**Kick-off: robot vacuum and mop**

Families with pets and mixed floors want one machine that sweeps, vacuums and mops unattended each day. We need a battery robot that works with our existing dock. Plan for 300,000 a year. It is a middle-priced product, so cost counts on every piece.

**Body**
- At most 110 mm high; it must pass a 390 mm gap between chair legs, and turn on the spot.
- At most 5.5 kg, to be carried upstairs in one hand.

**Cleaning**
- 18.5 kPa of suction.
- Sweeps into a square room corner.
- Mops to within 10 mm of a wall that its flank touches.
- Holds 250 ml of dust and 60 ml of usable water.
- On carpet, wet parts stay 15 mm above the surface that the wheels stand on.

**Driving**
- At least 0.25 m/s, and over 15 mm door thresholds.
- Two hours per charge on the quiet setting.
- Senses an obstacle ahead at 5 N or less, and stops at stairs.
- A chair leg met at full speed breaks nothing.

**Dock (fixed)**
- 20 V, 2 A at two rear contacts, 52 mm apart and 77 mm above the floor.
- Water enters on the rear centre line, 80 mm up. The beacon is 62 mm up.
- Dust leaves through a port 55 mm up on the left rear flank, 35 degrees behind square left.

**Use**
- Indoors, 5 to 40 °C, with grit, long hair and wet floors.
- The owner cleans everything that hair winds round without tools.
- IEC 60335-2-2 for the appliance and IEC 62133-2 for the battery.

We have our own moulding, assembly and test halls. Suppliers cover presswork, machining, die casting, extrusion, springs, sintering, rubber, textiles, motors and electronics.

---

**What fits under 110 mm**

I work with 4.6 kg, so 45 N. The load cases are a push of about 9 N on carpet (0.2 of the weight), the whole weight on one wheel coming off a threshold, and knocks on whatever reaches outside the body.

The mop goes last, so that the wheels don't cross a wet floor. A flat pad across the rear would be simple. But 93 mm behind the middle a round body is only 295 mm wide, so the pad would end 28 mm short of each flank, and it would need its own scrubbing drive. I choose two turning pads, 132 mm across, at 66 mm to each side. They fill the rear, so the caster goes to the front, 132 mm ahead, with the driven wheels on the cross axis so that it turns on the spot.

The brush roller lies 37 mm ahead of the wheel axis and the battery ahead of that. The pads and their drives take the rear, so the dust bin lies on the roller's bay, whose roof is at 58.4 mm, and steps down behind it to 38 mm. The lid closes above it at 98 mm. The start key stands at 98.3.

A lidar turret would see all round. The scanning head alone is 10.7 mm high, and with 2 mm of cover the robot would pass 110 mm. I put the lidar low behind the front window. From there it sees 171 degrees, and the robot must turn to look behind.

**The edges that a round body misses**

The corner of a room lies 105 mm from the parked side brush's hub. A fixed brush that long would always stick out 49 mm past the flank. Instead a geared arm, 36.8 mm long, swings the hub out by 77 degrees. The corner is then 66 mm away and the tufts sweep 79 mm.

A fixed right pad would end 44 mm short of the wall. A slide could move it, but needs a long guide beside the water. I hang its gearbox on a pivot 24 mm from the spindle; 135 degrees of swing carries the pad 44 mm outward.

Both arms must yield. Their motors turn a loose ring or sector that pushes the arm home but takes it outward only through a spring. For the brush, 1 mm wire with a 22.4 mm mean diameter and 4.1 turns gives 32 N mm per radian. Wound up by 100 degrees it holds 56 N mm, and about 100 with the arm pushed fully in, or 2.7 N at the hub. The swing motor is rated for 100 N mm at the arm and peaks at 300. The pad's swing has 300 N mm rated against about 150 from its spring.

**Wheels, pads and roller**

With fixed wheels the robot would hang on its 12 mm belly at a threshold. Each wheel therefore sits on a sprung arm that pivots about its own motor and drops 29 mm. A ratio of 58.7:1 turns 4,700 rpm into 80, and on a 35 mm radius into 0.29 m/s. The rated 0.3 N m gives 8.6 N per wheel, 17 N together, against the 9 N needed. At the 0.75 N m peak the output tooth carries 39 N. On 4.7 mm of module 0.8 acetal that is about 26 MPa.

The mop drives use the same first and second gears, with 61.1:1 and 180 rpm. A wet pad pressed down with 3.5 N, at a friction of 0.8 and a mean radius of 47 mm, needs 0.13 N m, or 0.16 with the lift brake's drag; the drive is rated 0.25. Separate lift motors would add two drives. Instead each mop motor runs backward: a brake holds the spindle, and its pin climbs a helix by 20 mm in 130 degrees. Two of those take up the float, so the pad rises 18. I estimate the brake at 28 N mm, about twice what a wet pad's weight needs; but the spindle also has to slide up through it, so the lift is to be tested.

A motor inside the roller would save width, but the 27.7 mm can doesn't fit a 20 mm core. It stands behind the roller and drives it through a gear and a toothed belt, 8.25:1, at 1,300 rpm. The rated 0.1 N m is 5 N at the tips. The whole module floats, rising about 5 mm on carpet. The roller tilts off a three-claw dog once a latched guard is off, so hair needs no tools.

**Air, water and power**

Dirt rises through a rubber bellows into the bin, past a chimney that keeps the first 130 ml there, then through a pleated filter to a bought 100 W blower. A rubber flap shuts the emptying port under suction and opens to the dock. The tank's overflow is also its vent, and drips onto the right pad.

The pack is 14.4 V × 6.4 Ah = 92 Wh, between foam cushions that let its cells swell. The main board lies over it. Every module plugs into the board's edge, with slack in the leads at the arms and the floating roller, and service loops to the top shell. Hoses run behind the board.

**Making 300,000 a year**

At this volume nearly every shaped piece is injection moulded, so walls are even and drafted. The chassis is PC-ABS V0 and the bottom cover ABS V0, because they enclose the battery. The gearcases of wheels, mops and roller are glass-filled PA6, to hold gear centres. Gears pair acetal with PA6, and the shared first and second gears each run to 1.2 million a year. Tyres and the brush's rubber are moulded over their hubs. Foam, felt and cloth are die-cut, axles cold-headed, bushes sintered, and contacts and counterweights stamped. The three 4 mm counterweight plates add about 170 g at the front left, to keep the caster loaded when the pads are up.

Mop drives, blower, ducts and tank go onto the chassis first. It is then turned over for the roller and wheel modules, which two journal caps hold. Brush arm, lidar and board follow, then the top shell, the bumper, the battery and the bottom cover. Once the side brush is pulled off, eight screws give access to the battery. Roller, side brush, pads and bin come off by hand.

**Against the brief**

- Size: met, 98.3 mm high, and 352 mm across the body with pad and brush drawn in, soft bristles aside. Both must be in before a narrow gap: with the pad out, the robot measures nearly 390 mm. Mass: met, 4.6 kg. No handle is drawn yet for one-handed carrying; it needs one.
- Suction: not shown. The blower is rated at just 18.5 kPa, so leaks leave less at the mouth; that is to be tested, and a stronger blower chosen if it falls short.
- Corner: met, 79 mm of reach for 66, at the front right only.
- Wall: met on the right, where the pad reaches 0.6 mm past the flank. Swung out, it leaves 44 mm between the pads for the next pass.
- Dust: missed as drawn. The bin has room for about 290 ml (98 × 84 × 31 plus 98 × 29 × 22 mm, less chimney and grip), but only some 130 ml of that lies below the chimney's rim, and the rest can fall back when the blower stops. A rubber flap must close the chimney; how a full bin then keeps its dust, and what suction the flap costs, is to be tested. Water: met, about 70 ml between overflow and outlet.
- Carpet: to be tested. The lift is 18 mm, but the pile springs out once it leaves the floor, and may take up only 3 mm of that; if it takes more, the pile must be shorter.
- Speed: met, 0.29 m/s. Threshold: to be tested. The bumper clears 17 mm, but a 15 mm step is higher than the caster's axle, at 12 mm, so the sloped front of the belly must slide up it.
- Two hours: in doubt. It allows 46 W on average, but at rated currents wheels, pads, roller, brush and electronics take about 53 W without the blower. The quiet setting's loads must be worked out, and the pack enlarged if they don't fit. At full power the blower alone empties the pack in 55 minutes.
- Obstacle ahead: about 3 N estimated, to be tested. From the side I expect 6 to 19 N, because the bumper floats on four posts. That stays open: does your 5 N hold there too? Then its springs must be softer.
- Stairs: five floor sensors, to be tested. Chair leg: both arms yield; the blow at full speed is to be tested.
- Tool-free cleaning: met for roller and side brush; missed for the caster and the driven wheels, which don't come off by hand. The caster's stem must snap into the chassis instead of being clipped, and its pin into the fork instead of being pressed; the pull that frees them is to be tested. The driven wheels have only 3 mm beside them in their wells, so freeing them takes a new arm and well: is that worth its cost to you, or may they be the exception?
- Dock: met, with contacts 52 mm apart and 77 up, water inlet 80 up, beacon eye 62, and dust port 54.5, at 35 degrees.
- Surroundings: grit and wet floors to be tested. Heat: open, as the charger stops at 40 °C and the pack runs warmer than a 40 °C room; both must be cleared for more.
- Standards: to be tested. The slots before the impeller are 7.3 mm wide, against a 12 mm test finger.
- Cost: not costed.

Some weak spots stay open. The bumper strip has only 0.25 mm of plastic inside its screw-head recesses, which must be opened inward. The journal caps hang on two small screws each, still to be calculated for the whole weight on one wheel. Several moulds have delicate shut-offs, which our moulders must clear, and the brushed motors' wear in daily use needs a life test.

The model that follows doesn't yet have the chimney's flap, the snap-out caster, the handle or the opened recesses in the bumper strip. All four hold up its release, and so do your answers on the bumper and the driven wheels.

design.py (build123d, millimetres) builds the pieces and their assembly, and ends with product, the parts list, where each made piece names the folder of its shop programs. Its other words: bodies: what moves as one, the first standing still; joins: how the copies of a body hold; joints: a tree, each at 0 in the pose drawn; stops: copies that meet at the end of a range; couples: gears, screws, belts and cables; followers: pushed along until they touch; rolls: how it runs on the floor; springs: their two ends; cables: drawn only; order: each copy with the way it comes from, and how far; show: about six seconds of the product at work; along: threaded on before the wire is fixed; bends: pressed aside as the other moves; yearly: how many are made in a year; spec: the ratings, loads, sizes and flows of such a product; drives: what moves each axis. Part 1 of 5:

FILE: design.py
"""Robot vacuum and mop. It drives toward -y; +x is its left side."""
import functools
import math

from build123d import *


def slope(angle):
    return math.tan(math.radians(angle))


def polar(r, angle, at=(0, 0)):
    x, y = tuple(at)[:2]
    return (x + r * math.cos(math.radians(angle)), y + r * math.sin(math.radians(angle)))


def heading(a, b):
    (ax, ay), (bx, by) = tuple(a)[:2], tuple(b)[:2]
    return math.degrees(math.atan2(by - ay, bx - ax))


def meet(a, ra, b, rb):
    """The point ra from a and rb from b, on the left of the line from a to b."""
    d = math.dist(a, b)
    return polar(ra, heading(a, b) + math.degrees(math.acos((ra * ra + d * d - rb * rb) / (2 * ra * d))), a)


def both(*places):
    return [(s * x, y) for x, y in places for s in (1, -1)]


def swung(point, about, angle):
    return polar(math.dist(point, about), heading(about, point) + angle, about)


# ---------------------------------------------------------------- sizes
O, SIDES = (0, 0), (1, -1)
WALL, THIN, RIB = 2.8, 1.8, 1.6
DRAFT, DEEP_DRAFT, LEAD_IN = 1, 0.6, 0.3
PRESS, TIGHT = 0.04, 0.09  # interference on knurled shafts and pins; on bushes and bearings, which also lie between shoulders
BOSS, PILOT, CLEAR, HEAD_ROOM = 6.4, 2.3, 3.2, 6.4  # for 2.9 tapping screws
SMALL_BOSS, SMALL_PILOT, SMALL_CLEAR = 5, 1.75, 2.5  # for 2.2 tapping screws
MAGNET_D, MAGNET_H, HOME_MAGNET = 6, 3, (3, 2)
PROBE_D, PROBE_L, PROBE_SEAT = 4, 8, 3.5  # Hall switches
ANCHOR_D, HOOK_REACH = 5, 2.6  # what a tension spring is hooked round, and where its coils begin
WHEEL_SPRING, BUMPER_SPRING, SWING_SPRING, FLOAT_SPRING = (1, 8), (0.5, 6.4), (0.65, 6.6), (0.5, 8)  # wire, outside

# Body
HEIGHT, BODY_R, SHELL_FOOT, SHOULDER, SHELL_START = 98, 174.5, 28.5, 95, 8.5
SKIRT_R, SKIRT_FOOT, SKIRT_END, RIM_TOP, LID_R = 162.3, 82, -2, 97.6, 159
ROOF = 92.6
ROOF_TOP = ROOF + WALL
FLOOR = 28.6
DECK = FLOOR + WALL
FRONT_R, REAR_R = 165, 171.8
BELLY, BELLY_R, BELLY_EDGE, COVER_END = 12, 143, 22.5, 41
LID_NOTCHES, NOTCH_FLOOR = [(s * 155, s * 170, -3, SHELL_START - 0.5) for s in SIDES], 93.2  # a fingertip gets under the lid here
LABEL = (-55.5, 55.5, -104, -69.5)
KEY_AT, KEY_ARM, KEY_WIDTH = (0, -89), 38, 10
KEY_PEG_D, KEY_PEG_R, KEY_SLOT = 2.5, KEY_ARM - 10, (3.1, 2.6)  # three radial slots, long and wide, centre and clock the key whatever it shrinks
KEY_PEGS = [polar(KEY_PEG_R, a, KEY_AT) for a in (90, 210, 330)]
KEY_BOARD_Z, KEY_SCREWS = 86, both((15, KEY_AT[1]))
POWER_AT, POWER_TRAVEL, POWER_FLOOR = (31, -82), 2, 92.2  # the power switch lies in a dish under the lid
LID_MAGNETS, MAGNET_Z = both((112, -85), (52, 138)), 92.4
TOWERS, TOWER_D, TOWER_TOP = [*both((78, 144), (37, 91)), (111.5, 44.3), (-96.3, 30)], 10.4, 70
ROOF_SCREWS, ROOF_SEAT = both((118, -56)), 91
COVER_SCREWS = [(30, -112.5, 15.5), (61, -127.5, 15.5), (-61, -127.5, 15.5), (106, -91.5, 15.5), (141, 30.5, 17), (-141, 30.5, 17), (-87.5, -76.5, 20), (-135, -76.5, 22)]
NOSE = [(-50, 16), (50, 16), (50, 27, 4), (27, 35, 25), (0, 60, 16), (-27, 35, 25), (-50, 27, 4)]
TAIL = [(-40, 164, 5), (-15, 137, 10), (15, 137, 10), (40, 164, 5), (0, 173, 110)]
POD = [(117, 41.5, 4), (165.5, 41.5, 4), (147, 88, 4), (135.5, 88, 4), (130, 62, 30)]
DENTS = [(NOSE, 22, 10), (TAIL, 21, 10), (POD, 20.5, 3)]  # outline, underside, slope
CLIFFS = [(46, -151, 196), (-46, -151, -16), (155, -33, 262), (-155, -33, -82), (147.5, 60, 112)]
CLIFF_L, CLIFF_W, CLIFF_Z, CLIFF_EAR = 27, 9, 21.5, 17.6
CLIFF_SCREWS = [polar(CLIFF_EAR, c[2], c) for c in CLIFFS]
CARPET_AT, CARPET_D, CARPET_Z = (-48.5, -123.5), 13, 17.7
SWING_COVER, SWING_COVER_R, DIMPLE_AT, SOCKET_RING = (-93, 86), 47, (-143, 75), 30

# Bumper
BUMPER_AT, BUMPER_R, LIP_R, BUMPER_FOOT, BUMPER_TRAVEL = (0, -2), 173.3, 175.5, 19, 4
BUMPER_SWEEP = (179, 361)
STRIP_R, STRIP_T, STRIP_SEAT, STRIP_BOSS = 167.3, 2, 1, 7.2
NOTCH_ANGLE, NOTCH_TOP, NOTCH_FOOT_U, NOTCH_TOP_U = 221, 35, (-48, 46.5), (-33, 38.5)
STRIP_SCREWS = [(*polar(169.8, a, BUMPER_AT), NOTCH_TOP if a == 227 else BUMPER_FOOT) for a in (185.5, 203, 227, 241, 260, 280, 307, 339, 354.5)]
# The screws near the front locate the strip in round holes. The others lie in slots along it, which give each way by a share of their arc from the front
STRIP_NEAR, STRIP_GIVE, STRIP_HEAD_ROOM = 40, 0.003, 4.5
FLANGE_R, RELIEF_R, RELIEFS = 164.5, 169, [(187, 198.5), (248.7, 258.5), (281.5, 291.3), (341.5, 353)]  # the strip is cut back before the cliff windows
GUIDES, GUIDE_D, GUIDE_Z, TAB_HALF = both((70.5, -144.5), (160.5, -4.5)), 5, 26, 7.7
SIDEWAYS, RAMP, FAR_RAMP, BUMPER_YAW, YAW_AT = 2, 2.8, 1, 0.38, 2.4  # the bumper's travel to each side, how far its windows' ramps lead it back meanwhile, its turn in them and where that is widest
LIDAR_WINDOW, CAMERA_WINDOW, SIDE_WINDOW = (101, 35, 61), (43, 52, 80), (-53, -9, 30, 65)
REVEAL, CHEEK = (2, 1.2), 5  # width and depth of the step round the side window; splay of the camera window
ROD_X, ROD_Z, ROD_D, ROD_END, TRIP, SPRING_FRONT, SPRING_BACK = 62, 75, 3.8, -129.9, 1.6, -157, -138.2  # the two plungers behind the bumper
CUP_D, CUP_RIM, CUP_PLAY = 9.4, -144, 0.3
PLUNGER_TRAVEL = round(SPRING_BACK - CUP_RIM, 1)

# Gearing. Heights are measured from the motor's face.
PRESSURE_ANGLE, BACKLASH, TOOTH_SHIFT = 20, 0.18, 0.3
PINION_TEETH, FIRST_TEETH, SECOND_TEETH, OUTPUT_TEETH, CAM_TEETH = 12, 44, 48, 48, 50
FINE, MEDIUM, COARSE = 0.5, 0.6, 0.8
IDLER_TEETH, BRUSH_TEETH, TURRET_TEETH, TABLE_TEETH = 27, 26, 32, 100
TOOTH_SHIFTS = {BRUSH_TEETH: TOOTH_SHIFT}
FIRST_CD, SECOND_CD, OUTPUT_CD, CAM_CD = (m * (PINION_TEETH + z) / 2 for m, z in ((FINE, FIRST_TEETH), (MEDIUM, SECOND_TEETH), (COARSE, OUTPUT_TEETH), (COARSE, CAM_TEETH)))
CASE_WALL, CASE_DEPTH, END_PLAY = 2.2, 11.6, 0.15
CASE_OUT = CASE_DEPTH + CASE_WALL
FIRST_FACE, SECOND_FACE, OUTPUT_FACE, PINION_FACE = (3.5, 6.7), (7.8, 11), (2.6, 7.3), (3, 7.4)
FIRST_ROOM, SECOND_ROOM, OUTPUT_ROOM, CAM_ROOM, MOTOR_ROOM = 12.2, 15.6, 20.5, 21.3, 12.5
PIN_D, PIN_SEAT, PIN_BORE, PIN_FOOT, PIN_L, MOP_PIN_L = 3, 2.97, 3.1, 0.9, 12, 14
MOTOR_D, MOTOR_BOSS, MOTOR_PITCH, SHAFT_D, SHAFT_FLAT = 24.4, 6.4, 17, 2, 1.6  # 370 can
BIG_MOTOR_D, BIG_BOSS, BIG_PITCH, BIG_SCREW, BIG_SHAFT, BIG_FLAT = 27.7, 10, 16, 2.5, 2.3, 1.9  # 385 can
SWING_REACH, SWING_PITCH, DRIVE_PINION_H, D_SHAFT, D_FLAT = 10.2, 22, 4.2, 3, 2.5  # N20 gear motor

# Wheels: (y, z) in the side view, and in the arm from its pivot
TYRE_R, TYRE_W, TYRE_BASE, HUB_R, BLOCKS = 35, 22, 31.6, 29.5, 16
ARM_X, PIVOT, WHEEL_DROP = 128.6, (-53, 36), 33
AXLE = (-PIVOT[0], TYRE_R - PIVOT[1])
WHEEL_B = polar(OUTPUT_CD, 158, AXLE)
WHEEL_A = meet(O, FIRST_CD, WHEEL_B, SECOND_CD)
HOOK, HOOK_R, WAIST = (-3, 30), 3.5, ((20, -36), -27.3)
ARM_SCREWS = [HOOK, polar(23.6, -50, AXLE), polar(23.6, 70, AXLE)]
TYRE_OUT = -0.6
TYRE_IN = TYRE_OUT - TYRE_W
AXLE_D, AXLE_FROM, AXLE_TO, BUSH_D, BUSH_L, BUSHES = 6, -18.7, 12.3, 10, 4, (-1.8, 8.6)
HUB_SEAT, HUB_NOSE = 5.4, BUSHES[0] - 1.6  # the axle is stepped down, so that its knurl passes the bush
SLEEVE_JOURNAL, STUB_D = 27.4, 8
WELL_IN, WELL_OUT, WELL_TOP = 102.6, 145, 72
WHEEL_WELL = [(WELL_IN, -68.5), (WELL_OUT, -68.5, 5), (WELL_OUT, 24.5, 4), (130.5, 24.5), (130.5, 38), (WELL_IN, 38)]
WHEEL_OPENING = [(WELL_IN, -45), (147.5, -45, 6), (147.5, 24, 6), (129.5, 24), (129.5, 38), (WELL_IN, 38)]
SPRING_X, ANCHOR_Y, SPRING_Z, HOOK_WINDOW = 136, 18, PIVOT[1] + HOOK[1], (4.4, -2, 23.5)  # the spring is hooked over its bar through a window in the well's roof
CAP_FOOT, CAP_EAR, EAR_HALF, CAP_SCREWS = 20.2, 26.4, 2.9, [(101.1, -70), (101.8, 21.8)]  # journal caps
HOOK_DOWN = swung((PIVOT[0] + HOOK[0], SPRING_Z), PIVOT, -WHEEL_DROP)
PEG_D, PLUNGER_OUT, PLUNGER_PRESS, SWITCH_HALF, SWITCH_EAR = 4.4, 3, 2, (2.9, 3.25), 8.2  # the peg presses the switch when the wheel hangs
SWITCH_AT = (125, HOOK_DOWN[0] + PEG_D / 2 + PLUNGER_OUT - PLUNGER_PRESS + SWITCH_HALF[1])
SWITCH_SCREWS, SWITCH_TOP = both((SWITCH_AT[0], SWITCH_AT[1] + SWITCH_EAR)), WELL_TOP + WALL + 1.5

# Caster
CASTER_AT, CASTER_WELL, FORK_R, TRAIL, CASTER_R, CASTER_W = (0, -132), 52, 24.5, 10.5, 12, 20
STEM_D, STEM_FOOT, STEM_SEAT, STEM_TOP = 4, 23.5, 36, 38.5

# Roller: (y, z) in the side view
ROLLER, ROLLER_X, ROLLER_HALF, ROLLER_R, CORE_D, SLEEVE_R, TWIST = (-37, 20.2), -4.5, 77, 20.2, 20, 12, 55
CHAMBER_R, HOUSING_X, HOUSING_FOOT, HOUSING_Y, HOUSING_DECK = 21.5, (-95, 80), 11, (-60.3, 11), 19
BAY_X, BAY_Y, BAY_TOP = 99.6, (-62.5, 13.5), 55.6
BAY_ROOF = BAY_TOP + WALL
FLOAT_PIVOT, FLOAT_PIN, FLOAT_LUG, LUG_D, FLOAT, SAG = (6, FLOOR), 6, (-28, FLOOR + 2.5), 5, 7, 1.5
THROAT, THROAT_TOP = (-34.5, 25.5, -31, -16), 47
MOUTH, LIP_X, LIP_T = (-80.5, 71.5, -53, -21.5), (-88.5, 74.5), 2
LATCHES, LATCH_Y, LATCH_W, LATCH_FOOT, LATCH_ROOF, LATCH_TOP, CATCH = ((-41, -1), (30, 1)), (-8, 7), 10, 7.6, 15, 30, 9.2
TONGUES, TONGUE_W, TONGUE_Z = (-84, 74.7), 3.2, 20  # they hook the front of the guard into the housing
GUARD_SOLE = [(HOUSING_Y[0], 9), (-54, 6), (-20, 5), (HOUSING_Y[1], 8)]
FELT_PADS, FELT_STRIPS = (-73, -5.5, 62), (-91, 76.5)
GEARCASE = [(-60, 7.5, 4), (-38, 4.5, 30), (11, 8, 3), (11, 52.5, 13), (-18, 52.5, 10), (-60, 43, 4)]
GEARCASE_DEPTH, BELT_FACE, BELT_PITCH, SMALL_PULLEY, LARGE_PULLEY = 14, (8.2, 12.2), 2, 16, 36  # GT2 belt
ROLLER_MOTOR = (-3.5, 38.5)
ROLLER_C = meet(ROLLER_MOTOR, FIRST_CD, ROLLER, 26.2)
HOUSING_SCREWS, GEARCASE_SCREWS = [(-55.8, 38.7), (5, 22.5)], [(-56.3, 10.8), (7.5, 11.3), (-31, 46)]
CAP_HALF, CAP_BACK, END_WALL = 12, HOUSING_X[0] + 2.8 - ROLLER_X, 2.6
DOG_PILOT, DOG_LENGTH, DOG_R, CLAWS, CLAW_ANGLE, ROLLER_TILT = 2, 10, 4.8, 3, 40, 8  # three claws with radial flanks drive the roller
JAW_R, JAW_ANGLE = (3.2, 6.4), 38  # the roller's jaws leave the claws room for its tilt
DOG_PLAY = (360 / CLAWS - CLAW_ANGLE - JAW_ANGLE) / 2
DECK_WINDOWS, DECK_DISH = [(-11, -2, -6, 4), (-72, -65.5, -7, -1), (56.5, 63, -7, -1)], (-83, -2)

# Side brush
BRUSH_PIVOT, BRUSH_PARKED, BRUSH_SWING = (-94, -115.5), 133, 77
IDLER_AT = (COARSE * (PINION_TEETH + IDLER_TEETH) / 2, 0)
BRUSH_AT = (IDLER_AT[0] + COARSE * (IDLER_TEETH + BRUSH_TEETH) / 2, 0)
BRUSH_HUB = polar(BRUSH_AT[0], BRUSH_PARKED, BRUSH_PIVOT)
ARM_R, ARM_FOOT, ARM_SEAM, ARM_TOP, BRUSH_GEARS = 13.8, 21, 30, 32, (23.3, 27.8)
TURRET_D, BRUSH_MOTOR_D, BRUSH_POCKET_TOP = 20, 16, 37
BRUSH_JOURNAL, SQUARE, HUB_PLATE, BARB_Z, BARB = 9, 4.4, (11.1, 12.7), 22.7, 0.45  # the hub's split square snaps into the gear, and its ramps let go at a pull of 15 N
BRUSH_POCKET = (-200, -76, -200, -71.1)
BRUSH_SWING_WAY = 80
BRUSH_SWING_AT = polar(COARSE * (PINION_TEETH + TURRET_TEETH) / 2, BRUSH_SWING_WAY, BRUSH_PIVOT)
# The geared ring is loose on the turret. Its dog pushes the turret's cap home; outward, a torsion spring takes the arm along, so that it gives way
TURRET_BEARING, RING_Z, TURRET_CAP_Z, TURRET_SEAT = (32.3, 44), (44.1, 48.7), (56, 60), 19.1
TURRET_BARB, TURRET_BARB_Z, TURRET_BARB_ANGLE = 0.4, 58.4, 80  # the cap springs oval over two barbs
DOG_RADII, RING_DOG, CAP_LUG, FLAG_WIDTH = (12.3, 15.3), (50, 70), (25, 50), 26
FLAG_ANGLE = RING_DOG[1] + BRUSH_SWING + FLAG_WIDTH / 2
COIL_WIRE, COIL_R, COIL_TURNS, COIL_PITCH, COIL_BEND, COIL_LEG, COIL_PRELOAD = 1, 11.2, 4, 1.25, 1.5, 2.4, 100
BRUSH_SWING_Z, BRUSH_MAGNET = RING_Z[0] + 0.2 + SWING_REACH, polar(12.8, FLAG_ANGLE)
DISH_R, DISH_TOP, DISH_TAIL, DOME_Z, ARM_JOINT = 44, 18, (-112, -118), (9.5, 16.4), 27
BRUSH_ARMS, BRUSH_R, BRUSH_ANGLE, TUFT_ROOT, TUFT_DIP = 3, 79, 50, (31, 5.9), 6.5  # the tufts lie as the floor bends them

# Mops: the gearbox is laid out round the swing's pivot, with the mop on +x
MOP_AT, MOP_PIVOT, MOP_LIFT, CAM_ANGLE = (66, 93), (-89, 86), 18, 130  # the pivot lies 4 inboard of the middle of its round cover, so that the gearbox clears the shell
MOP_FLOAT = (-2, 2.5)  # the pad follows the floor so far down and up, under a spring of 2.2 N
CAM_RISE = MOP_LIFT - MOP_FLOAT[0]
MOP_HOME = (-MOP_AT[0], MOP_AT[1])
MOP_OUT, MOP_SWING, LEFT_MOP_TURN = heading(MOP_PIVOT, MOP_HOME) + 135, 135, 230
MOP_O = (math.dist(MOP_PIVOT, MOP_HOME), 0)
MOP_B = polar(CAM_CD, 150, MOP_O)
MOP_A = polar(SECOND_CD, 225, MOP_B)
MOP_M = polar(FIRST_CD, 290, MOP_A)
MOP_SCREWS = [polar(CAM_ROOM + 4.2, -75, MOP_O), polar(SECOND_ROOM + 4.2, 80, MOP_B), polar(FIRST_ROOM + 4.2, 185, MOP_A)]
MOP_FEET = [(MOP_O[0] - 39.5, 24), (MOP_O[0] + 21.5, 17)]
BASE_FOOT, BASE_TOP, FOOT_Z, COLLAR_D, COLLAR_FOOT = DECK + 0.2, 39.2, 37.2, 25, 27.6
MOP_FACE = BASE_TOP + CASE_DEPTH
SPINDLE_D, SPINDLE_Z, LIFT_PIN_Z, HEX_FLATS, HEX_TOP = 14, (10, 57.5), 51.5, 9, 24
SPINDLE_BORE, SPRING_SEAT, CARRIER_D, CARRIER_H = 9.4, HEX_TOP + MAGNET_H + 2, 8.9, 5.6
BRAKE_ROOM, WIPER_Z, SHOE_Z, SHOE_R, SHOE_ANGLE, SHOE_LUG, GARTER, GARTER_WIRE = 22, (28.9, 30.4), (30.5, 32.5, 33.5), 8.6, 160, (12.4, 1.5), 1.9, 0.4  # the shoes drag with 28 N mm
CAM_D, CAM_TOP, MOP_BEARING, MOP_BEARINGS, MOP_TOWER = 20.6, 73.1, (17, 26, 5), (34.2, 75.6), 82.8
PAD_R, DISC_R, DISC_Z, RIM_R, CENTRE_D = 65.9, 59.5, (7, 9), (57, 62.4), 36  # the fringes stop short of meshing
MOP_SWING_WAY, MOP_SWING_Z = 215, 42.5
MOP_SWING_AT = polar(COARSE * (PINION_TEETH + TABLE_TEETH) / 2, MOP_SWING_WAY, MOP_PIVOT)
PIVOT_SEAT, PIVOT_D, PIVOT_TOP, NOZZLES = 32.3, 12, 36.3, [(47, 135), (-84, 136.5), (-88, 41)]  # the third nozzle is the tank's overflow
# The geared sector is loose under the turntable. It pushes the turntable home; outward, a tension spring takes it along, so that the pad gives way
SECTOR, SECTOR_TEETH, SECTOR_RIM, SECTOR_TOP, TABLE_FOOT, MOP_GIVE = (51, 212), (15, 58), 36.5, 36.2, BASE_FOOT + 2, 45
SWING_POSTS, SWING_SPRING_Z, MOP_MAGNET = [polar(33, a) for a in (67, 130)], 54.6, polar(39, 272)

# Air and water
BIN_X, BIN_Y, BIN_STEP, BIN_FOOT, BIN_SHELF, BIN_TOP = 51, (-38, 64), 17, 38, BAY_ROOF + 1.2, 92.6
FILTER_X, FILTER_Z, FILTER_T, FILTER_BACK = 44, (53, 90), 12, 59.95
FOAM_T, FRAME, LID_SEAL = 3, 4.5, 1.5
BLOWER_AT, BLOWER_R, BLOWER_Z, BLOWER_INLET = (0, 118), 38, (47, 65), 32
BLOWER_EARS, BLOWER_FOOT, OUTLET = [(0, 76), (44, 114)], (-27, 139), (14, 38, 152)
DUCT_FOOT, DUCT_SCREWS = 68, both((30, 110))
EMPTY_FROM, EMPTY_WAY, EMPTY_W, EMPTY_Z, EMPTY_POSTS = (BIN_X + 2, 37), 35.5, 24, (45, 64), ((40, -16.5), (93, 16.5))
EMPTY_MOUTH, FLAP_HALF, FLAP_T, FLAP_TAB = BIN_X + 1.6, 10, 1, 6.4
CLIP_Y, CLIP_HALF, CLIP_DROP, CLIP_BARB, CLIP_T = 6, 7, 9, 0.8, 1.4  # the clips of the bin's lid
FILTER_MAGNET, GRILLE = (FILTER_BACK - FILTER_T / 2, 58.5), 8.9
TANK_X, TANK_Y, TANK_TOP, TANK_SCREW = (-99, -57.5), (-55, 22.5), 92.4, (-78, -60)
PUMP_AT, PUMP_D, PUMP_BARBS, SPEAKER_AT, SPEAKER_D = (-54, 144), 20, (270, 205, 15), (151.5, 27, 55), 28
VALVE_Z, VALVE_SEAT, RECEIVER_Z, CONTACT_X, CONTACT_Y, CONTACT_Z, CONTACT_W = 80, 172.6, 62, 26, 161, 85, 10

# Electrics
BATTERY_BAY, BATTERY_TOP = (-73.4, 73.4, -103.5, -65.1), 58.5
CUSHION, CUSHION_SQUEEZED = 4, 2.75  # foam over and under the pack: its cells may swell by 3
BOARD = [(-72, -66, 3), (-72, -133, 3), (72, -133, 3), (84, -121, 3), (84, -66, 3)]
BOARD_Z, BOARD_T, BOARD_SCREWS = 68, 1.6, [(-67, -71), (6, -71), (68, -71), (-38, -128), (38, -128), (77, -120)]
PILLARS, PILLAR_D = BOARD_SCREWS[:5], 8.6  # the roof stands on the board's posts
SOCKETS = {  # mouth of each socket on the board's edge, and the way it faces
    **{name: (x, -66, 90) for name, x in (("right mop", -55), ("mop swing", -40.5), ("water", -25), ("key", -10), ("dock", 17.8), ("left mop", 31.4), ("blower", 46.7), ("roller", 59.2), ("speaker", 77.5))},
    **{name: (-72, y, 180) for name, y in (("right wheel", -83), ("edge", -95.5), ("brush swing", -109), ("brush", -120.5))},
    **{name: (x, -133, 270) for name, x in (("right drop", -48), ("right floor", -25.5), ("lidar", -12), ("camera", 12), ("left floor", 26), ("left drop", 48))},
    "battery": (84, -88, 0), "left wheel": (84, -106, 0)}
BARRIERS = both((ROD_X, ROD_END + TRIP))
LIDAR_AT, LIDAR_Z, LIDAR_SCREWS = (0, -135), 39.5, both((25, -135))
CAMERA_SCREWS, CAMERA_Z = both((28, -141)), 80
EDGE_SCREW, EDGE_Z = (-153, -10), 44
WEIGHT = [(85, -74, 3), (85, -123, 3), (102, -123, 3), (130, -93, 3), (138, -74, 3)]
WEIGHT_T, WEIGHT_PLATES, WEIGHT_SCREWS = 4, 3, [(95, -111), (123, -83)]  # they keep the caster loaded when the pads are up
PLUG_HOLES, PLUG_HOLE, BATTERY_LEAD, BATTERY_PLUG = [*both((91, -58.7)), (62, -26)], (14, 7), SOCKETS["battery"][1], 23  # JST PH plugs of five ways pass, and the pack's VH plug
PROBES = [(*polar(18.8, BRUSH_PARKED + FLAG_ANGLE, BRUSH_PIVOT), TURRET_CAP_Z[1] - PROBE_L), (*polar(45.3, MOP_OUT - MOP_SWING + heading(O, MOP_MAGNET), MOP_PIVOT), DECK + 1),
          (-BIN_X - 4.5, FILTER_MAGNET[0], FILTER_MAGNET[1] + 1.5 - PROBE_L)]  # brush arm at home, mop at home, bin and filter in
PROCESSOR_AT, PROCESSOR, SINK, FINS = (-16, -105), (30, 3.4), (70, 36, 8), 15  # side and height; length, width and height
LEVEL_AT, OVERFLOW = (TANK_X[0] + 18, BAY_ROOF + 10), (NOZZLES[2][0], TANK_TOP - 3.9)
LOOM_FINGERS = [(70.5, -10), (70.5, 8)]

# Stiffening
RIM_WALLS = [(168.8, 5, 12, 11), (168.8, 33, 58, 11), (168.8, 65, 100, 11), (168.8, 103, 114, 24), (168.8, 123, 128, 24), (168.8, 147, 175, 24), (162.2, 260, 280, 3), (162.2, 293, 331, 11)]  # radius, from, to, height
DECK_RIBS = [((s * x, y0), (s * x, y1)) for x, y0, y1 in ((14, -105, -156), (38, -105, -142), (62, -105, -138), (20, 66, 100)) for s in SIDES]
ROOF_RIBS = [((-142, -62), (142, -62)), ((-104, -120), (-104, 120)), ((104, -120), (104, 120)), ((-100, -112), (100, -112)), ((-142, 72), (-50, 72)), ((50, 72), (142, 72))]


# ---------------------------------------------------------------- sketches and features
CUT, KEEP = Mode.SUBTRACT, Mode.INTERSECT


def outline(*corners):
    """A closed outline through (x, y) or (x, y, corner radius)."""
    if sum(a[0] * b[1] - a[1] * b[0] for a, b in zip(corners, corners[1:] + corners[:1])) < 0:
        corners = corners[::-1]
    with BuildSketch() as s:
        Polygon(*[c[:2] for c in corners], align=None)
        for c in corners:
            if len(c) > 2 and c[2] > 0:
                fillet(s.vertices().sort_by_distance((c[0], c[1], 0))[0], c[2])
    return s.sketch


def rect(x0, x1, y0, y1, r=0, grow=0):
    (x0, x1), (y0, y1), r = sorted((x0, x1)), sorted((y0, y1)), r and r + grow
    return outline((x0 - grow, y0 - grow, r), (x1 + grow, y0 - grow, r), (x1 + grow, y1 + grow, r), (x0 - grow, y1 + grow, r))


def grown(sketch, by):
    with BuildSketch() as s:
        add(Face(sketch.face().outer_wire().offset_2d(by)) if by else sketch)
    return s.sketch


def disc(d, at=(0, 0)):
    with BuildSketch() as s:
        with Locations(at):
            Circle(d / 2)
    return s.sketch


def hexagon(flats):
    with BuildSketch() as s:
        RegularPolygon(flats / 2, 6, major_radius=False)
    return s.sketch


def flatted(d, across, both=False):
    """A round section with one flat or two."""
    with BuildSketch() as s:
        Circle(d / 2)
        with Locations((0, 0 if both else (across - d) / 2)):
            Rectangle(2 * d, across, mode=KEEP)
    return s.sketch


def band(*circles, grow=0):
    """The outline of a band round circles (centre, radius), listed anticlockwise; it passes outside of a negative radius."""
    circles = [(Vector(c), r + grow) for c, r in circles]
    ways = []
    for (a, ra), (b, rb) in zip(circles, circles[1:] + circles[:1]):
        ways.append(heading(a, b) - math.degrees(math.acos((ra - rb) / (b - a).length)))
    with BuildSketch() as s:
        with BuildLine():
            for k, (c, r) in enumerate(circles):
                sweep = (ways[k] - ways[k - 1]) % 360 - (360 if r < 0 else 0)
                ThreePointArc(*[polar(r, ways[k - 1] + f * sweep, c) for f in (0, 0.5, 1)])
                after, r_after = circles[(k + 1) % len(circles)]
                Line(polar(r, ways[k], c), polar(r_after, ways[k], after))
        make_face()
    return s.sketch


def oblong(length, width, at, angle):
    with BuildSketch() as s:
        with Locations(at):
            SlotOverall(length, width, rotation=angle)
    return s.sketch


def sector(r0, r1, a0, a1, at=(0, 0)):
    with BuildSketch() as s:
        with BuildLine():
            for r in (r0, r1):
                ThreePointArc(*[polar(r, a, at) for a in (a0, (a0 + a1) / 2, a1)])
            for a in (a0, a1):
                Line(polar(r0, a, at), polar(r1, a, at))
        make_face()
    return s.sketch


def arc_slot(r, a0, a1, width, at=(0, 0)):
    with BuildSketch() as s:
        SlotArc(Edge.make_three_point_arc(*[polar(r, a, at) for a in (a0, (a0 + a1) / 2, a1)]), width)
    return s.sketch


def teeth(module, count, first=0, last=None):
    """Involute spur teeth, one on +x; pinions are shifted out and wheels in by the same amount. first, last: only those teeth, on a plain rim."""
    shift = TOOTH_SHIFT if count == PINION_TEETH else TOOTH_SHIFTS.get(count, -TOOTH_SHIFT)
    pitch, angle = module * count / 2, math.radians(PRESSURE_ANGLE)
    base, root, tip = pitch * math.cos(angle), pitch + module * (shift - 1.25), pitch + module * (shift + 1)
    involute = lambda a: math.tan(a) - a
    half = lambda r: math.degrees((math.pi / 2 + 2 * shift * math.tan(angle) - BACKLASH / 2) / count + involute(angle) - involute(math.acos(min(base / r, 1))))
    foot = base if base > root + 0.3 * module else root
    flank, numbers = (foot, 0.6 * foot + 0.4 * tip, tip), range(first, count if last is None else last + 1)
    with BuildSketch() as s:
        edges = []
        for k in numbers:
            a, b = 360 / count * k, 360 / count * (k + 1 if k < numbers[-1] else first + count)
            for side in (-1, 1):
                edges.append(Edge.make_three_point_arc(*[polar(r, a + side * half(r)) for r in flank]))
                if foot > root:
                    edges.append(Edge.make_line(polar(root, a + side * half(foot)), polar(foot, a + side * half(foot))))
            edges.append(Edge.make_line(polar(tip, a - half(tip)), polar(tip, a + half(tip))))
            gap = [polar(root, t) for t in (a + half(foot), (a + b) / 2, b - half(foot))]
            edges.append(Edge.make_three_point_arc(*gap) if b - a > 400 / count else Edge.make_line(gap[0], gap[2]))
        add(Face(Wire(edges)))
    return s.sketch


def drawn(sketch, z0, z1, draft=DRAFT, on=Plane.XY):
    """The sketch at height z0 of a plane, drawn to z1 and narrowing by the draft."""
    faces = [f if f.normal_at().Z > 0 else -f for f in sketch.faces()]
    solids = [Solid.extrude(f, (0, 0, abs(z1 - z0))) for f in faces]
    if draft:
        solids = [s.draft([f for f in s.faces() if abs(f.normal_at().Z) < 0.5], Plane.XY, draft) for s in solids]
    return [(s if z1 > z0 else s.mirror(Plane.XY)).moved(on.offset(z0).location) for s in solids]


def pad(sketch, z0, z1, draft=DRAFT, on=Plane.XY, mode=Mode.ADD):
    add([s for one in (sketch if isinstance(sketch, list) else [sketch]) for s in drawn(one, z0, z1, draft, on)], mode=mode)


def pocket(sketch, z0, z1, draft=DRAFT, on=Plane.XY):
    pad(sketch, z0, z1, draft, on, CUT)


def pins(places, d, z0, z1, draft=DRAFT, on=Plane.XY):
    """Round pins, d across at z0, narrowing toward z1."""
    high, way = abs(z1 - z0), on.z_dir * math.copysign(1, z1 - z0)
    seats = [Plane(on.from_local_coords((p[0], p[1], z0)), x_dir=on.x_dir, z_dir=way) for p in places]
    return [Solid.make_cone(d / 2, d / 2 - high * slope(draft), high, s) if draft else Solid.make_cylinder(d / 2, high, s) for s in seats]


def boss(places, d, z0, z1, draft=DRAFT, on=Plane.XY):
    add(pins(places, d, z0, z1, draft, on))


def hole(places, d, z0, z1, draft=0, on=Plane.XY):
    add(pins(places, d, z0, z1, draft, on), mode=CUT)


def seat(places, d, z0, z1, on=Plane.XY):
    """A straight bore from z0 to z1, with a lead-in at z0."""
    hole(places, d, z0, z1, 0, on)
    hole(places, d + 2 * LEAD_IN, z0, z0 + math.copysign(LEAD_IN, z1 - z0), 45, on)


def turned(*profile, at=(0, 0), sweep=(0, 360)):
    """A profile of (radius, height[, corner radius]) turned about an upright axis."""
    face = outline(*profile).face().moved(Plane.XZ.location).rotate(Axis.Z, sweep[0])
    return Solid.revolve(face, sweep[1] - sweep[0], Axis.Z).moved(Pos(*at))


def spin(*profile, at=(0, 0), sweep=(0, 360), mode=Mode.ADD):
    add(turned(*profile, at=at, sweep=sweep), mode=mode)


# ---------------------------------------------------------------- chassis and covers
def sided(corners, side):
    return outline(*[(side * c[0], *c[1:]) for c in corners])


def placed(sketch, x, y, angle):
    return sketch.moved(Location((x, y, 0), angle))


def cliff_outlines(grow, cliffs=CLIFFS):
    return [placed(rect(-CLIFF_L / 2, CLIFF_L / 2, -CLIFF_W / 2, CLIFF_W / 2, 2, grow), *c) for c in cliffs]


def arch(at, d, foot=FLOOR - 1):
    """A notch with a round top, open downward."""
    return band((at, d / 2), ((at[0], foot - d), d / 2 + 0.3))


def across(sketch, x0, x1, draft=0):
    """A side view (y, z) drawn across the robot."""
    return drawn(sketch, x0, x1, draft, Plane.YZ)


def hoods(grow):
    """The rooms that rise from the underside of the chassis, grown into their walls."""
    rooms = [(sided(WHEEL_WELL, s), WELL_TOP) for s in SIDES] + [(rect(-BAY_X, BAY_X, *BAY_Y), BAY_TOP), (rect(*BATTERY_BAY), BATTERY_TOP), (rect(*BRUSH_POCKET), BRUSH_POCKET_TOP)]
    return [s for sketch, top in rooms for s in drawn(grown(sketch, grow), FLOOR, top + grow, DEEP_DRAFT)]


def dents(sink):
    """The bulges under the chassis, shrunk into their walls: nose, tail, sensor pod and the bar behind the roller."""
    bar = outline((BAY_Y[1] + sink + 0.3, 13 + sink), (19.5 - sink * 0.7, 13 + sink), (25.5 - sink, DECK), (BAY_Y[1] + sink, DECK))
    return [s for corners, foot, lean in DENTS for s in drawn(grown(outline(*corners), -sink), DECK, foot + sink, lean)] + across(bar, sink - BAY_X + 0.3, BAY_X - sink - 0.3)


def journal_notches():
    """Open bearings for the wheel arms and the roller housing; the journal caps close them."""
    lifted = swung(FLOAT_LUG, FLOAT_PIVOT, -FLOAT)
    lug = rect(FLOAT_LUG[0] - 3, lifted[0] + 3, FLOOR - 1, lifted[1] + LUG_D / 2)
    notches = [(arch(PIVOT, SLEEVE_JOURNAL + 0.3), BAY_X - 2, WELL_IN + 1), (arch(PIVOT, STUB_D + 0.3), WELL_OUT - 1, WELL_OUT + 3.5), (arch(FLOAT_PIVOT, FLOAT_PIN + 0.3), BAY_X - 1, WELL_IN + 1), (lug, BAY_X - 1, WELL_IN + 1)]
    return [solid for sketch, x0, x1 in notches for s in SIDES for solid in across(sketch, s * x0, s * x1)]


def chassis_plan():
    with BuildSketch() as s:
        Circle(REAR_R)
        add(rect(-200, 200, SHELL_START + WALL + 1.5, 200), mode=KEEP)
        Circle(FRONT_R)
    return s.sketch


def swing_posts(at, way):
    return [polar(SWING_PITCH / 2, way + s * 90, at) for s in SIDES]


def left_mop_frame():
    return Location((*polar(MOP_O[0], LEFT_MOP_TURN + 180, MOP_AT), 0), LEFT_MOP_TURN)


def in_frame(frame, *places):
    return [tuple((frame * Pos(*p)).position)[:2] for p in places]


def empty_frame():
    return Location((*EMPTY_FROM, 0), EMPTY_WAY)


def pilot_holes(places, d, z0, z1):
    """Straight where the screw cuts its thread, drafted beyond."""
    grip = z0 + math.copysign(2.4 * d, z1 - z0)
    hole(places, d, z0, grip)
    hole(places, d, grip, z1, DRAFT)


def post(places, z0, z1, d=BOSS, pilot=PILOT, depth=None):
    """Screw bosses from z0 to z1, with their pilot holes."""
    boss(places, d + 2 * abs(z1 - z0) * slope(DEEP_DRAFT), z0, z1, DEEP_DRAFT)
    hole(places, pilot, z1, z0 if depth is None else z1 + math.copysign(depth, z0 - z1))


def ribs(lines):
    return [placed(rect(0, math.dist(a, b), -RIB / 2, RIB / 2), *a, heading(a, b)) for a, b in lines]


def battery_notch():
    return rect(BATTERY_BAY[1] - 4, BATTERY_BAY[1] + 5, BATTERY_LEAD - BATTERY_PLUG / 2, BATTERY_LEAD + BATTERY_PLUG / 2, 1.5)


def hook_windows():
    half, front, back = HOOK_WINDOW
    return [rect(s * SPRING_X - half, s * SPRING_X + half, front, back) for s in SIDES]


TALL_POSTS = [p for p in BOARD_SCREWS if p[1] < BATTERY_BAY[2]]

def make_chassis():
    with BuildPart() as p:
        pad(chassis_plan(), FLOOR, DECK, 0)
        add(hoods(WALL))
        add(dents(0))
        add(dents(WALL), mode=CUT)
        add(hoods(0), mode=CUT)
        pad(chassis_plan(), 0, HEIGHT, 0, mode=KEEP)
        # Underside: tail slot, dimples, the round cover of the swinging mop with its recess, and the ring round the other
        hole([(0, 18.3)], 1.5, 13, 13.8)
        pocket(rect(-8, 8, 146, 170, 2), DENTS[1][1], DENTS[1][1] + 0.8, 0)
        pocket(rect(-4.5, 4.5, 162, 167, 1), DENTS[1][1], DENTS[1][1] + 1.4, 0)
        spin((SWING_COVER_R - 0.6, FLOOR), (SWING_COVER_R + 0.6, FLOOR), (SWING_COVER_R + 0.5, FLOOR + 0.5), (SWING_COVER_R - 0.5, FLOOR + 0.5), at=SWING_COVER, mode=CUT)
        pocket(arc_slot(MOP_O[0], MOP_OUT - MOP_SWING - 4, MOP_OUT + 12, COLLAR_D + 4, MOP_PIVOT), FLOOR, FLOOR + 0.5, 0)
        hole([DIMPLE_AT], 2.4, FLOOR, FLOOR + 1)
        boss([MOP_AT], SOCKET_RING, FLOOR, FLOOR - 0.7)
        # Towers for the top shell, screwed from below
        boss(TOWERS, TOWER_D, DECK, TOWER_TOP, DEEP_DRAFT)
        hole(TOWERS, HEAD_ROOM + 0.6, FLOOR, TOWER_TOP - WALL, DEEP_DRAFT)
        hole(TOWERS, CLEAR, TOWER_TOP, FLOOR)
        post(ROOF_SCREWS, WELL_TOP + WALL, ROOF_SEAT - 2)
        # Bosses for the bottom cover, guide posts for the bumper
        for x, y, z in COVER_SCREWS:
            post([(x, y)], BRUSH_POCKET_TOP if x < BRUSH_POCKET[1] and y < BRUSH_POCKET[3] else FLOOR, z + 2)
        boss(GUIDES, GUIDE_D, FLOOR, GUIDE_Z, 0)
        # Wheel wells: journals, stops, spring anchors and switch holes
        add(journal_notches(), mode=CUT)
        pad([rect(s * (ARM_X + 0.3), s * (ARM_X + 2.6), HOOK_DOWN[0] + HOOK_R - 0.1, PIVOT[0] + WHEEL_B[0] + 4) for s in SIDES], WELL_TOP, PIVOT[1] + WHEEL_B[1] + SECOND_ROOM + THIN, DEEP_DRAFT)
        half, _, back = HOOK_WINDOW
        pad([rect(x - half - 2, x + half + 2, y - 4, back + 1.5) for x, y in both((SPRING_X, ANCHOR_Y))], WELL_TOP, SPRING_Z - 3.5)
        pocket(hook_windows(), SPRING_Z, WELL_TOP + WALL, -DEEP_DRAFT)
        pocket(hook_windows(), SPRING_Z, SPRING_Z - 3.5, -DEEP_DRAFT)
        add([bar for s in SIDES for bar in pins([(ANCHOR_Y, SPRING_Z)], ANCHOR_D, s * (SPRING_X - half - 1), s * (SPRING_X + half + 1), 0, Plane.YZ)])
        boss(both(*CAP_SCREWS), SMALL_BOSS + 0.2, FLOOR, FLOOR + 8.4, 0)
        x, y = CAP_SCREWS[1]
        pad([rect(s * (WELL_IN - 0.6), s * (x + 3.1), y - 3.1, y + 3.1) for s in SIDES], WELL_TOP, FLOOR, DEEP_DRAFT)
        hole(both(*CAP_SCREWS), SMALL_PILOT, FLOOR, FLOOR + 6)
        pocket([rect(s * (x - EAR_HALF - 0.4), s * BAY_X, y - 5, y + 3.6) for s in SIDES], BELLY, FLOOR, DEEP_DRAFT)  # room for the journal caps' ears
        pocket([rect(x - SWITCH_HALF[0], x + SWITCH_HALF[0], y - SWITCH_HALF[1] - PLUNGER_OUT, y + SWITCH_HALF[1], 0, 0.2) for x, y in both(SWITCH_AT)], WELL_TOP, WELL_TOP + WALL, 0)
        boss(SWITCH_SCREWS, SMALL_BOSS, WELL_TOP, WELL_TOP - 4)
        hole(SWITCH_SCREWS, SMALL_PILOT, WELL_TOP + WALL, WELL_TOP - 2.8)
        # Caster, floor sensors, counterweight
        boss([CASTER_AT], 9, DECK, STEM_SEAT)
        seat([CASTER_AT], STEM_D + 0.2, FLOOR, STEM_SEAT)
        boss([CARPET_AT], CARPET_D + 3.4, FLOOR, CARPET_Z)
        hole([CARPET_AT], CARPET_D + 0.2, CARPET_Z, FLOOR, 0.5)
        pad(cliff_outlines(1.8, CLIFFS[4:]), DENTS[2][1] + WALL, DECK)
        boss(CLIFF_SCREWS[:4], SMALL_BOSS, FLOOR, FLOOR - 3)
        boss(CLIFF_SCREWS[4:], SMALL_BOSS + 0.4, DENTS[2][1] + WALL, DECK)
        hole(CLIFF_SCREWS, SMALL_PILOT, DECK, FLOOR - 3)
        pocket(cliff_outlines(0.1), DECK, FLOOR - 9, DRAFT)
        boss(WEIGHT_SCREWS, BOSS, FLOOR, FLOOR - 6.2)
        hole(WEIGHT_SCREWS, PILOT, DECK, FLOOR - 5)
        # Side brush: turret bearing and swing motor
        for end in TURRET_BEARING:
            boss([BRUSH_PIVOT], TURRET_D + 4.2, BRUSH_POCKET_TOP + WALL / 2, end, DEEP_DRAFT)
        hole([BRUSH_PIVOT], TURRET_D + 0.3, *TURRET_BEARING, 0.5)
        hole([BRUSH_PIVOT], TURRET_D + 0.3 + 2 * LEAD_IN, TURRET_BEARING[0], TURRET_BEARING[0] + LEAD_IN + 0.1, 45)
        post(swing_posts(BRUSH_SWING_AT, BRUSH_SWING_WAY), BRUSH_POCKET_TOP + WALL, BRUSH_SWING_Z, SMALL_BOSS, SMALL_PILOT, 8)
        # Mops: collar hole, swing slot and pivot, posts, water outlets
        hole([MOP_AT], COLLAR_D + 0.4, FLOOR - 1, DECK)
        pocket(arc_slot(MOP_O[0], MOP_OUT - MOP_SWING, MOP_OUT, COLLAR_D + 0.6, MOP_PIVOT), FLOOR, DECK, 0)
        boss([MOP_PIVOT], PIVOT_D, DECK, PIVOT_TOP, 0.5)
        hole([MOP_PIVOT], 8, FLOOR, PIVOT_SEAT + 0.1)
        hole([MOP_PIVOT], 5.8, FLOOR, BASE_TOP)
        post(swing_posts(MOP_SWING_AT, MOP_SWING_WAY), DECK, MOP_SWING_Z, SMALL_BOSS, SMALL_PILOT)
        post(in_frame(left_mop_frame(), *MOP_FEET), DECK, FOOT_Z, depth=7.1)
        boss(NOZZLES, 3.4, DECK, DECK + 6, 3)
        hole(NOZZLES[:2], 1.4, FLOOR, DECK + 6)
        hole(NOZZLES[2:], 1.6, FLOOR, DECK + 6)
        # Throat, bin rests and seats for blower, emptying duct, tank, pump and loudspeaker
        pocket(rect(*THROAT, 3, 1.7), BAY_TOP, BAY_ROOF, 0)
        pad([rect(s * 38, s * 39.8, 38, 60) for s in SIDES], DECK, BIN_FOOT)
        post(BLOWER_EARS, DECK, BLOWER_Z[0] - 1.5)
        boss([BLOWER_FOOT], TOWER_D - 0.4, DECK, 35)
        hole([BLOWER_FOOT], HEAD_ROOM, FLOOR, 33, DRAFT)
        hole([BLOWER_FOOT], 3.4, FLOOR, 35)
        boss(in_frame(empty_frame(), *EMPTY_POSTS), BOSS + 0.4, DECK, EMPTY_Z[0] + 6, DEEP_DRAFT)
        pilot_holes(in_frame(empty_frame(), *EMPTY_POSTS), PILOT, EMPTY_Z[0] + 6, DECK)
        post([TANK_SCREW], BAY_ROOF, BAY_ROOF + 8)
        pad(rect(TANK_X[1] + 0.2, TANK_X[1] + 0.2 + RIB, -40, 10), BAY_ROOF, BAY_ROOF + 5)
        boss([PUMP_AT], PUMP_D + 7, DECK, DECK + 6)
        seat([PUMP_AT], PUMP_D + 3.3, DECK + 6, DECK)
        x, y, z = SPEAKER_AT
        pad([rect(x + u, x + u + 2.2, y - 13, y + 13) for u in (2, 9)], DECK, z - 7, DEEP_DRAFT)
        hole([(y, z)], SPEAKER_D + 0.04, x, x + 12, 0, Plane.YZ)
        # Posts for board and sensors, cable holes, stiffening ribs
        post([s for s in BOARD_SCREWS if s not in TALL_POSTS], BATTERY_TOP + WALL, BOARD_Z, PILLAR_D - 0.6, depth=8.5)
        post(TALL_POSTS, DECK, BOARD_Z, PILLAR_D - 0.6, depth=9)
        post(LIDAR_SCREWS, DECK, LIDAR_Z)
        post([EDGE_SCREW], DECK, EDGE_Z)
        for (x, y, z), foot in zip(PROBES, (BRUSH_POCKET_TOP + WALL, DECK, DECK)):
            boss([(x, y)], PROBE_D + 3.2, foot, z + PROBE_SEAT, DEEP_DRAFT)
            hole([(x, y)], PROBE_D - 0.8, z + PROBE_SEAT, foot, DEEP_DRAFT)
            seat([(x, y)], PROBE_D + 0.1, z + PROBE_SEAT, z)
        pocket([rect(x - PLUG_HOLE[0] / 2, x + PLUG_HOLE[0] / 2, y - PLUG_HOLE[1] / 2, y + PLUG_HOLE[1] / 2, 1) for x, y in PLUG_HOLES], BAY_TOP, BAY_ROOF, 0)
        hole([CARPET_AT], CARPET_D - 3, FLOOR, DECK)
        pad([rect(x - 1.2, x + 1.2, y - 3, y + 3, 1) for x, y in LOOM_FINGERS], BAY_ROOF, ROOF - 4, DEEP_DRAFT)
        pocket(battery_notch(), BATTERY_TOP + WALL, BATTERY_TOP - 9, DRAFT)
        for r, a0, a1, high in RIM_WALLS:
            pad(sector(r, r + 2.2, a0, a1), DECK, DECK + high, DEEP_DRAFT)
        pad(ribs(DECK_RIBS), DECK, DECK + 6, DEEP_DRAFT)
        hole(TALL_POSTS, 4.6, FLOOR, BOARD_Z - 11, DEEP_DRAFT)
    return p.part


def underside(lift):
    """All that lies under the bottom cover's surface, lifted into its wall: flat middle, coned rim and the dish round the side brush."""
    rise = (BELLY_EDGE - BELLY) / (FRONT_R - BELLY_R)
    rim = turned((0, 0), (200, 0), (200, BELLY + lift + rise * (200 - BELLY_R + lift / 4)), (BELLY_R - lift / 4, BELLY + lift), (0, BELLY + lift))
    dish = lambda at, less: turned((0, 0), (DISH_R + 4, 0), (DISH_R + 4 + lift / 4, BELLY + lift - 1.6 - less), (28 + lift / 4, DISH_TOP + lift - less, 30 + lift), (0, DISH_TOP + lift - less), at=at)
    return rim + dish(BRUSH_HUB, 0) + dish(DISH_TAIL, 0.5)


def journal_cap_plan():
    """Along the inner wall of the left wheel well, across its front and back under the arm's stub."""
    front = WHEEL_WELL[0][1]
    return [rect(BAY_X, WELL_IN, PIVOT[0] - 6, CAP_SCREWS[1][1] - 3.4), rect(BAY_X, WELL_IN, front - 1, PIVOT[0]),
            outline((WELL_IN + 2, front - WALL), (WELL_OUT + WALL, front - WALL, 7), (WELL_OUT + WALL, PIVOT[0] + 4), (WELL_OUT, PIVOT[0] + 4), (WELL_OUT, front, 4.5), (WELL_IN + 2, front))]


def journal_beds():
    """The cap's hollows, for the arm's sleeve, the housing's pivot and its lug."""
    sagged = swung(FLOAT_LUG, FLOAT_PIVOT, SAG)
    return (drawn(rect(BAY_X - 1, WELL_IN + 1, sagged[0] - 3, sagged[0] + 3), FLOOR, sagged[1] - LUG_D / 2, 0)
            + [bed for at, d in ((PIVOT, SLEEVE_JOURNAL), (FLOAT_PIVOT, FLOAT_PIN)) for bed in pins([at], d + 0.3, BAY_X - 1, WELL_IN + 1, 0, Plane.YZ)])


@functools.cache
def make_left_journal_cap():
    """Holds the wheel arm and one end of the roller housing in the chassis, also while the bottom cover is off"""
    inner, front, bow = journal_cap_plan()
    (x0, y0), (x1, y1) = CAP_SCREWS
    with BuildPart() as p:
        pad(inner, FLOOR, CAP_FOOT, DEEP_DRAFT)
        pad([rect(BAY_X, WELL_IN, y0 + 3.4, PIVOT[0]), bow], FLOOR, CAP_EAR - 1.4, DEEP_DRAFT)
        add(across(outline((y0 + 3.4, CAP_EAR), (y0 + 3.4, CAP_EAR - 1.4), (PIVOT[0] - 6, CAP_FOOT), (PIVOT[0], CAP_FOOT), (PIVOT[0], CAP_EAR)), BAY_X + 0.1, WELL_IN - 0.1)[0] & drawn(front, FLOOR + 8, 0, DEEP_DRAFT)[0])
        pad([rect(x0 - EAR_HALF, WELL_IN + 3, y0 - EAR_HALF, y0 + 3.6, 1), rect(x1 - EAR_HALF, x1 + EAR_HALF, y1 - 4.5, y1 + EAR_HALF, 1)], FLOOR, CAP_EAR, 0)
        pad(rect(WELL_OUT, WELL_OUT + WALL, PIVOT[0] - 3.9, PIVOT[0] + 3.9), FLOOR, PIVOT[1] - STUB_D / 2 - 0.1, DEEP_DRAFT)
        add(journal_beds(), mode=CUT)
        hole(CAP_SCREWS, SMALL_CLEAR, CAP_EAR, FLOOR)
    return p.part


def make_right_journal_cap():
    return mirror(make_left_journal_cap(), Plane.YZ)


def pad_recess():
    """The swung-out pad may ride up here."""
    return pins([polar(MOP_O[0], MOP_OUT, MOP_PIVOT)], 2 * RIM_R[1] + 3, BELLY - 1, BELLY + WALL + 0.4)


def make_bottom_cover():
    with BuildPart() as p:
        boss([O], 2 * FRONT_R, BELLY, FLOOR, 0)
        pad(cliff_outlines(2.4, CLIFFS[2:4]), BELLY, FLOOR, 0)  # frames round the side windows
        add(underside(WALL), mode=KEEP)
        # Walls up to the chassis
        walls = [rect(0.3 - BAY_X, BAY_X - 0.3, BAY_Y[0] - WALL, BAY_Y[0])]
        for s in SIDES:
            walls += [rect(s * BAY_X, s * WELL_IN, CAP_SCREWS[1][1] + 3.2, COVER_END), rect(s * WELL_IN, s * 158.5, 38, COVER_END), rect(s * 148, s * 150, -17, 20)]
        pad(walls, BELLY, FLOOR, DEEP_DRAFT)
        pad([rect(s * BAY_X, s * WELL_IN, PIVOT[0] - 6, CAP_SCREWS[1][1] + 4) for s in SIDES], BELLY, CAP_FOOT - 0.05, DEEP_DRAFT)  # these back the journal caps
        boss([CASTER_AT], CASTER_WELL + 4, BELLY, FLOOR, DEEP_DRAFT)
        pad([rect(s * WELL_OUT, s * (WELL_OUT + WALL), PIVOT[0] - 4, PIVOT[0] + 4) for s in SIDES], BELLY, CAP_EAR - 1.45, DEEP_DRAFT)
        crosses = [rect(x - u, x + u, y - v, y + v) for x, y in GUIDES for u, v in ((TAB_HALF, 1.1), (1.1, TAB_HALF + 1))]  # the strip's tabs slide on these
        add([drawn(cross, BELLY, GUIDE_Z, DEEP_DRAFT)[0] & pins([O], 2 * FRONT_R - 1.6, BELLY, FLOOR, DEEP_DRAFT)[0] for cross in crosses])
        pad([rect(s * 72, s * (72 + RIB), *BATTERY_BAY[2:]) for s in SIDES], BELLY, BELLY + 10)
        boss([BRUSH_PIVOT], 8, BELLY, ARM_FOOT - 0.1)
        boss([CARPET_AT], CARPET_D + 5.6, BELLY, CARPET_Z - 0.2)
        for x, y, z in COVER_SCREWS:
            boss([(x, y)], HEAD_ROOM + 3.2, BELLY, z + 2)
        add(underside(0), mode=CUT)
        # Openings
        pocket([rect(-BAY_X, BAY_X, BAY_Y[0], 200), rect(-200, 200, COVER_END, 200)], 0, FLOOR, 0)
        pocket([sided(WHEEL_OPENING, s) for s in SIDES], 0, FLOOR, 0)
        hole([CASTER_AT], CASTER_WELL, FLOOR, 0, DEEP_DRAFT)
        hole(both(MOP_AT), 2 * PAD_R + 5, FLOOR, 0, DEEP_DRAFT)
        add(pad_recess(), mode=CUT)
        hole([CARPET_AT], CARPET_D, 0, FLOOR)
        pocket(cliff_outlines(1, CLIFFS[:2]) + cliff_outlines(0.4, CLIFFS[2:4]), 0, FLOOR, 0)
        pocket([arc_slot(BRUSH_AT[0], BRUSH_PARKED, BRUSH_PARKED + 95, 26.4, BRUSH_PIVOT), sector(155, 170, 211, 238)], 0, FLOOR, 0)
        pocket(rect(*LABEL, 3), BELLY, BELLY + 0.3, 0)
        for x, y, z in COVER_SCREWS:
            hole([(x, y)], HEAD_ROOM, BELLY - 1, z, DRAFT)
        hole(COVER_SCREWS, CLEAR, 0, FLOOR)
    return p.part


def shell_form(sink):
    """The outside of the top shell, sunk into its wall: the wide rear wall and the skirt that stands behind the bumper."""
    with BuildSketch() as rear:
        Circle(BODY_R - sink)
        add(rect(-200, 200, SHELL_START + sink, 200), mode=KEEP)
        fillet(rear.vertices().group_by(Axis.Y)[0], 6 - sink)
    seam = [(200, SHOULDER - 4), (BODY_R - 1.4, SHOULDER - 4), (BODY_R - 1.45, SHOULDER - 1)] if not sink else [(200, SHOULDER - 8), (BODY_R - 0.2 - sink, SHOULDER - 2 - sink)]
    crown = turned((0, 0), (200, 0), *seam, (BODY_R - 2.2 - sink, SHOULDER + 0.2 - sink), (SKIRT_R - 1.5 + sink, RIM_TOP - sink), (0, RIM_TOP - sink))
    top = RIM_TOP if not sink else ROOF + WALL - sink
    return (drawn(rear.sketch, SHELL_FOOT, HEIGHT, 0.8)[0] & crown) + pins([O], 2 * (SKIRT_R - sink), SHELL_FOOT, top, DEEP_DRAFT)


def key_outline(grow):
    r = KEY_WIDTH / 2
    circles = []
    for a in (90, 210, 330):
        circles += [(polar(KEY_ARM - r, a, KEY_AT), r), (polar(21, a + 60, KEY_AT), -12)]
    return band(*circles, grow=grow)


def bin_outline(grow, front=BIN_Y[0], corner=7):
    x = BIN_X + grow
    return outline((-x, front - grow, corner + grow), (x, front - grow, corner + grow), (x, BIN_Y[1] + grow, 7 + grow), (-x, BIN_Y[1] + grow, 7 + grow))


def rear_openings(reach=1):
    """Vents, contact windows, refill port and the dock receiver's eye."""
    vents = [rect(x, x + 3.2, BLOWER_Z[0] - 1, BLOWER_Z[1] + 1, 1) for x in range(OUTLET[0] - 2, OUTLET[1], 5)]
    contacts = [rect(s * CONTACT_X - CONTACT_W / 2 + 1, s * CONTACT_X + CONTACT_W / 2 - 1, CONTACT_Z - 13, CONTACT_Z - 3, 1) for s in SIDES]
    through = [s for one in (*vents, *contacts, *[disc(8.1, (0, z)) for z in (VALVE_Z, RECEIVER_Z)]) for s in drawn(one, -CONTACT_Y - 4, -BODY_R - reach, 0, Plane.XZ)]
    return through + pins([(0, VALVE_Z)], 11.2, -VALVE_SEAT, -BODY_R - reach, 0, Plane.XZ)


def side_openings(reach=14):
    """Emptying port and the loudspeaker's grille."""
    (x, y), (face, middle, z) = empty_port(), SPEAKER_AT
    grille = [rect(middle + 4 * k - 1, middle + 4 * k + 1, z - 10 + k * k, z + 10 - k * k, 0.8) for k in range(-2, 3)]
    return (drawn(rect(y - 11, y + 11, EMPTY_Z[0] + 2, EMPTY_Z[1] - 2, 3), x - 14, x + reach, -DRAFT, Plane.YZ)
            + [s for slot in grille for s in drawn(slot, face + 14, BODY_R + reach, 0, Plane.YZ)])


def well_gaps():
    """Gaps in the wall of the bin's well, for the filter, the flap and the lid's clips."""
    clips = [drawn(rect(s * (BIN_X - 1), s * (BIN_X + 3.6), CLIP_Y - CLIP_HALF - 1, CLIP_Y + CLIP_HALF + 1), 60, ROOF_TOP, DEEP_DRAFT)[0] for s in SIDES]
    return (clips + drawn(rect(-BIN_X - 5, BIN_X + 5, BIN_Y[1] - 8, BIN_Y[1] + 6), 60, ROOF, DEEP_DRAFT)
            + drawn(rect(BIN_X - 1, BIN_X + 4, EMPTY_FROM[1] - FLAP_HALF - 8.5, EMPTY_FROM[1] + FLAP_HALF + 8.5), 60, ROOF_TOP, DEEP_DRAFT))


def plunger_ways(reach=10):
    """A hole for each bumper plunger's cup, and one for its stem."""
    rods = both((ROD_X, ROD_Z))
    return pins(rods, CUP_D + CUP_PLAY, -SPRING_BACK, reach - SPRING_FRONT, 0, Plane.XZ) + pins(rods, ROD_D, -SPRING_BACK, -SPRING_BACK - WALL, 0, Plane.XZ)


def power_dish(grow):
    x, y = POWER_AT
    return rect(x - 10, x + 10, y - 5, y + 5, 4, grow)
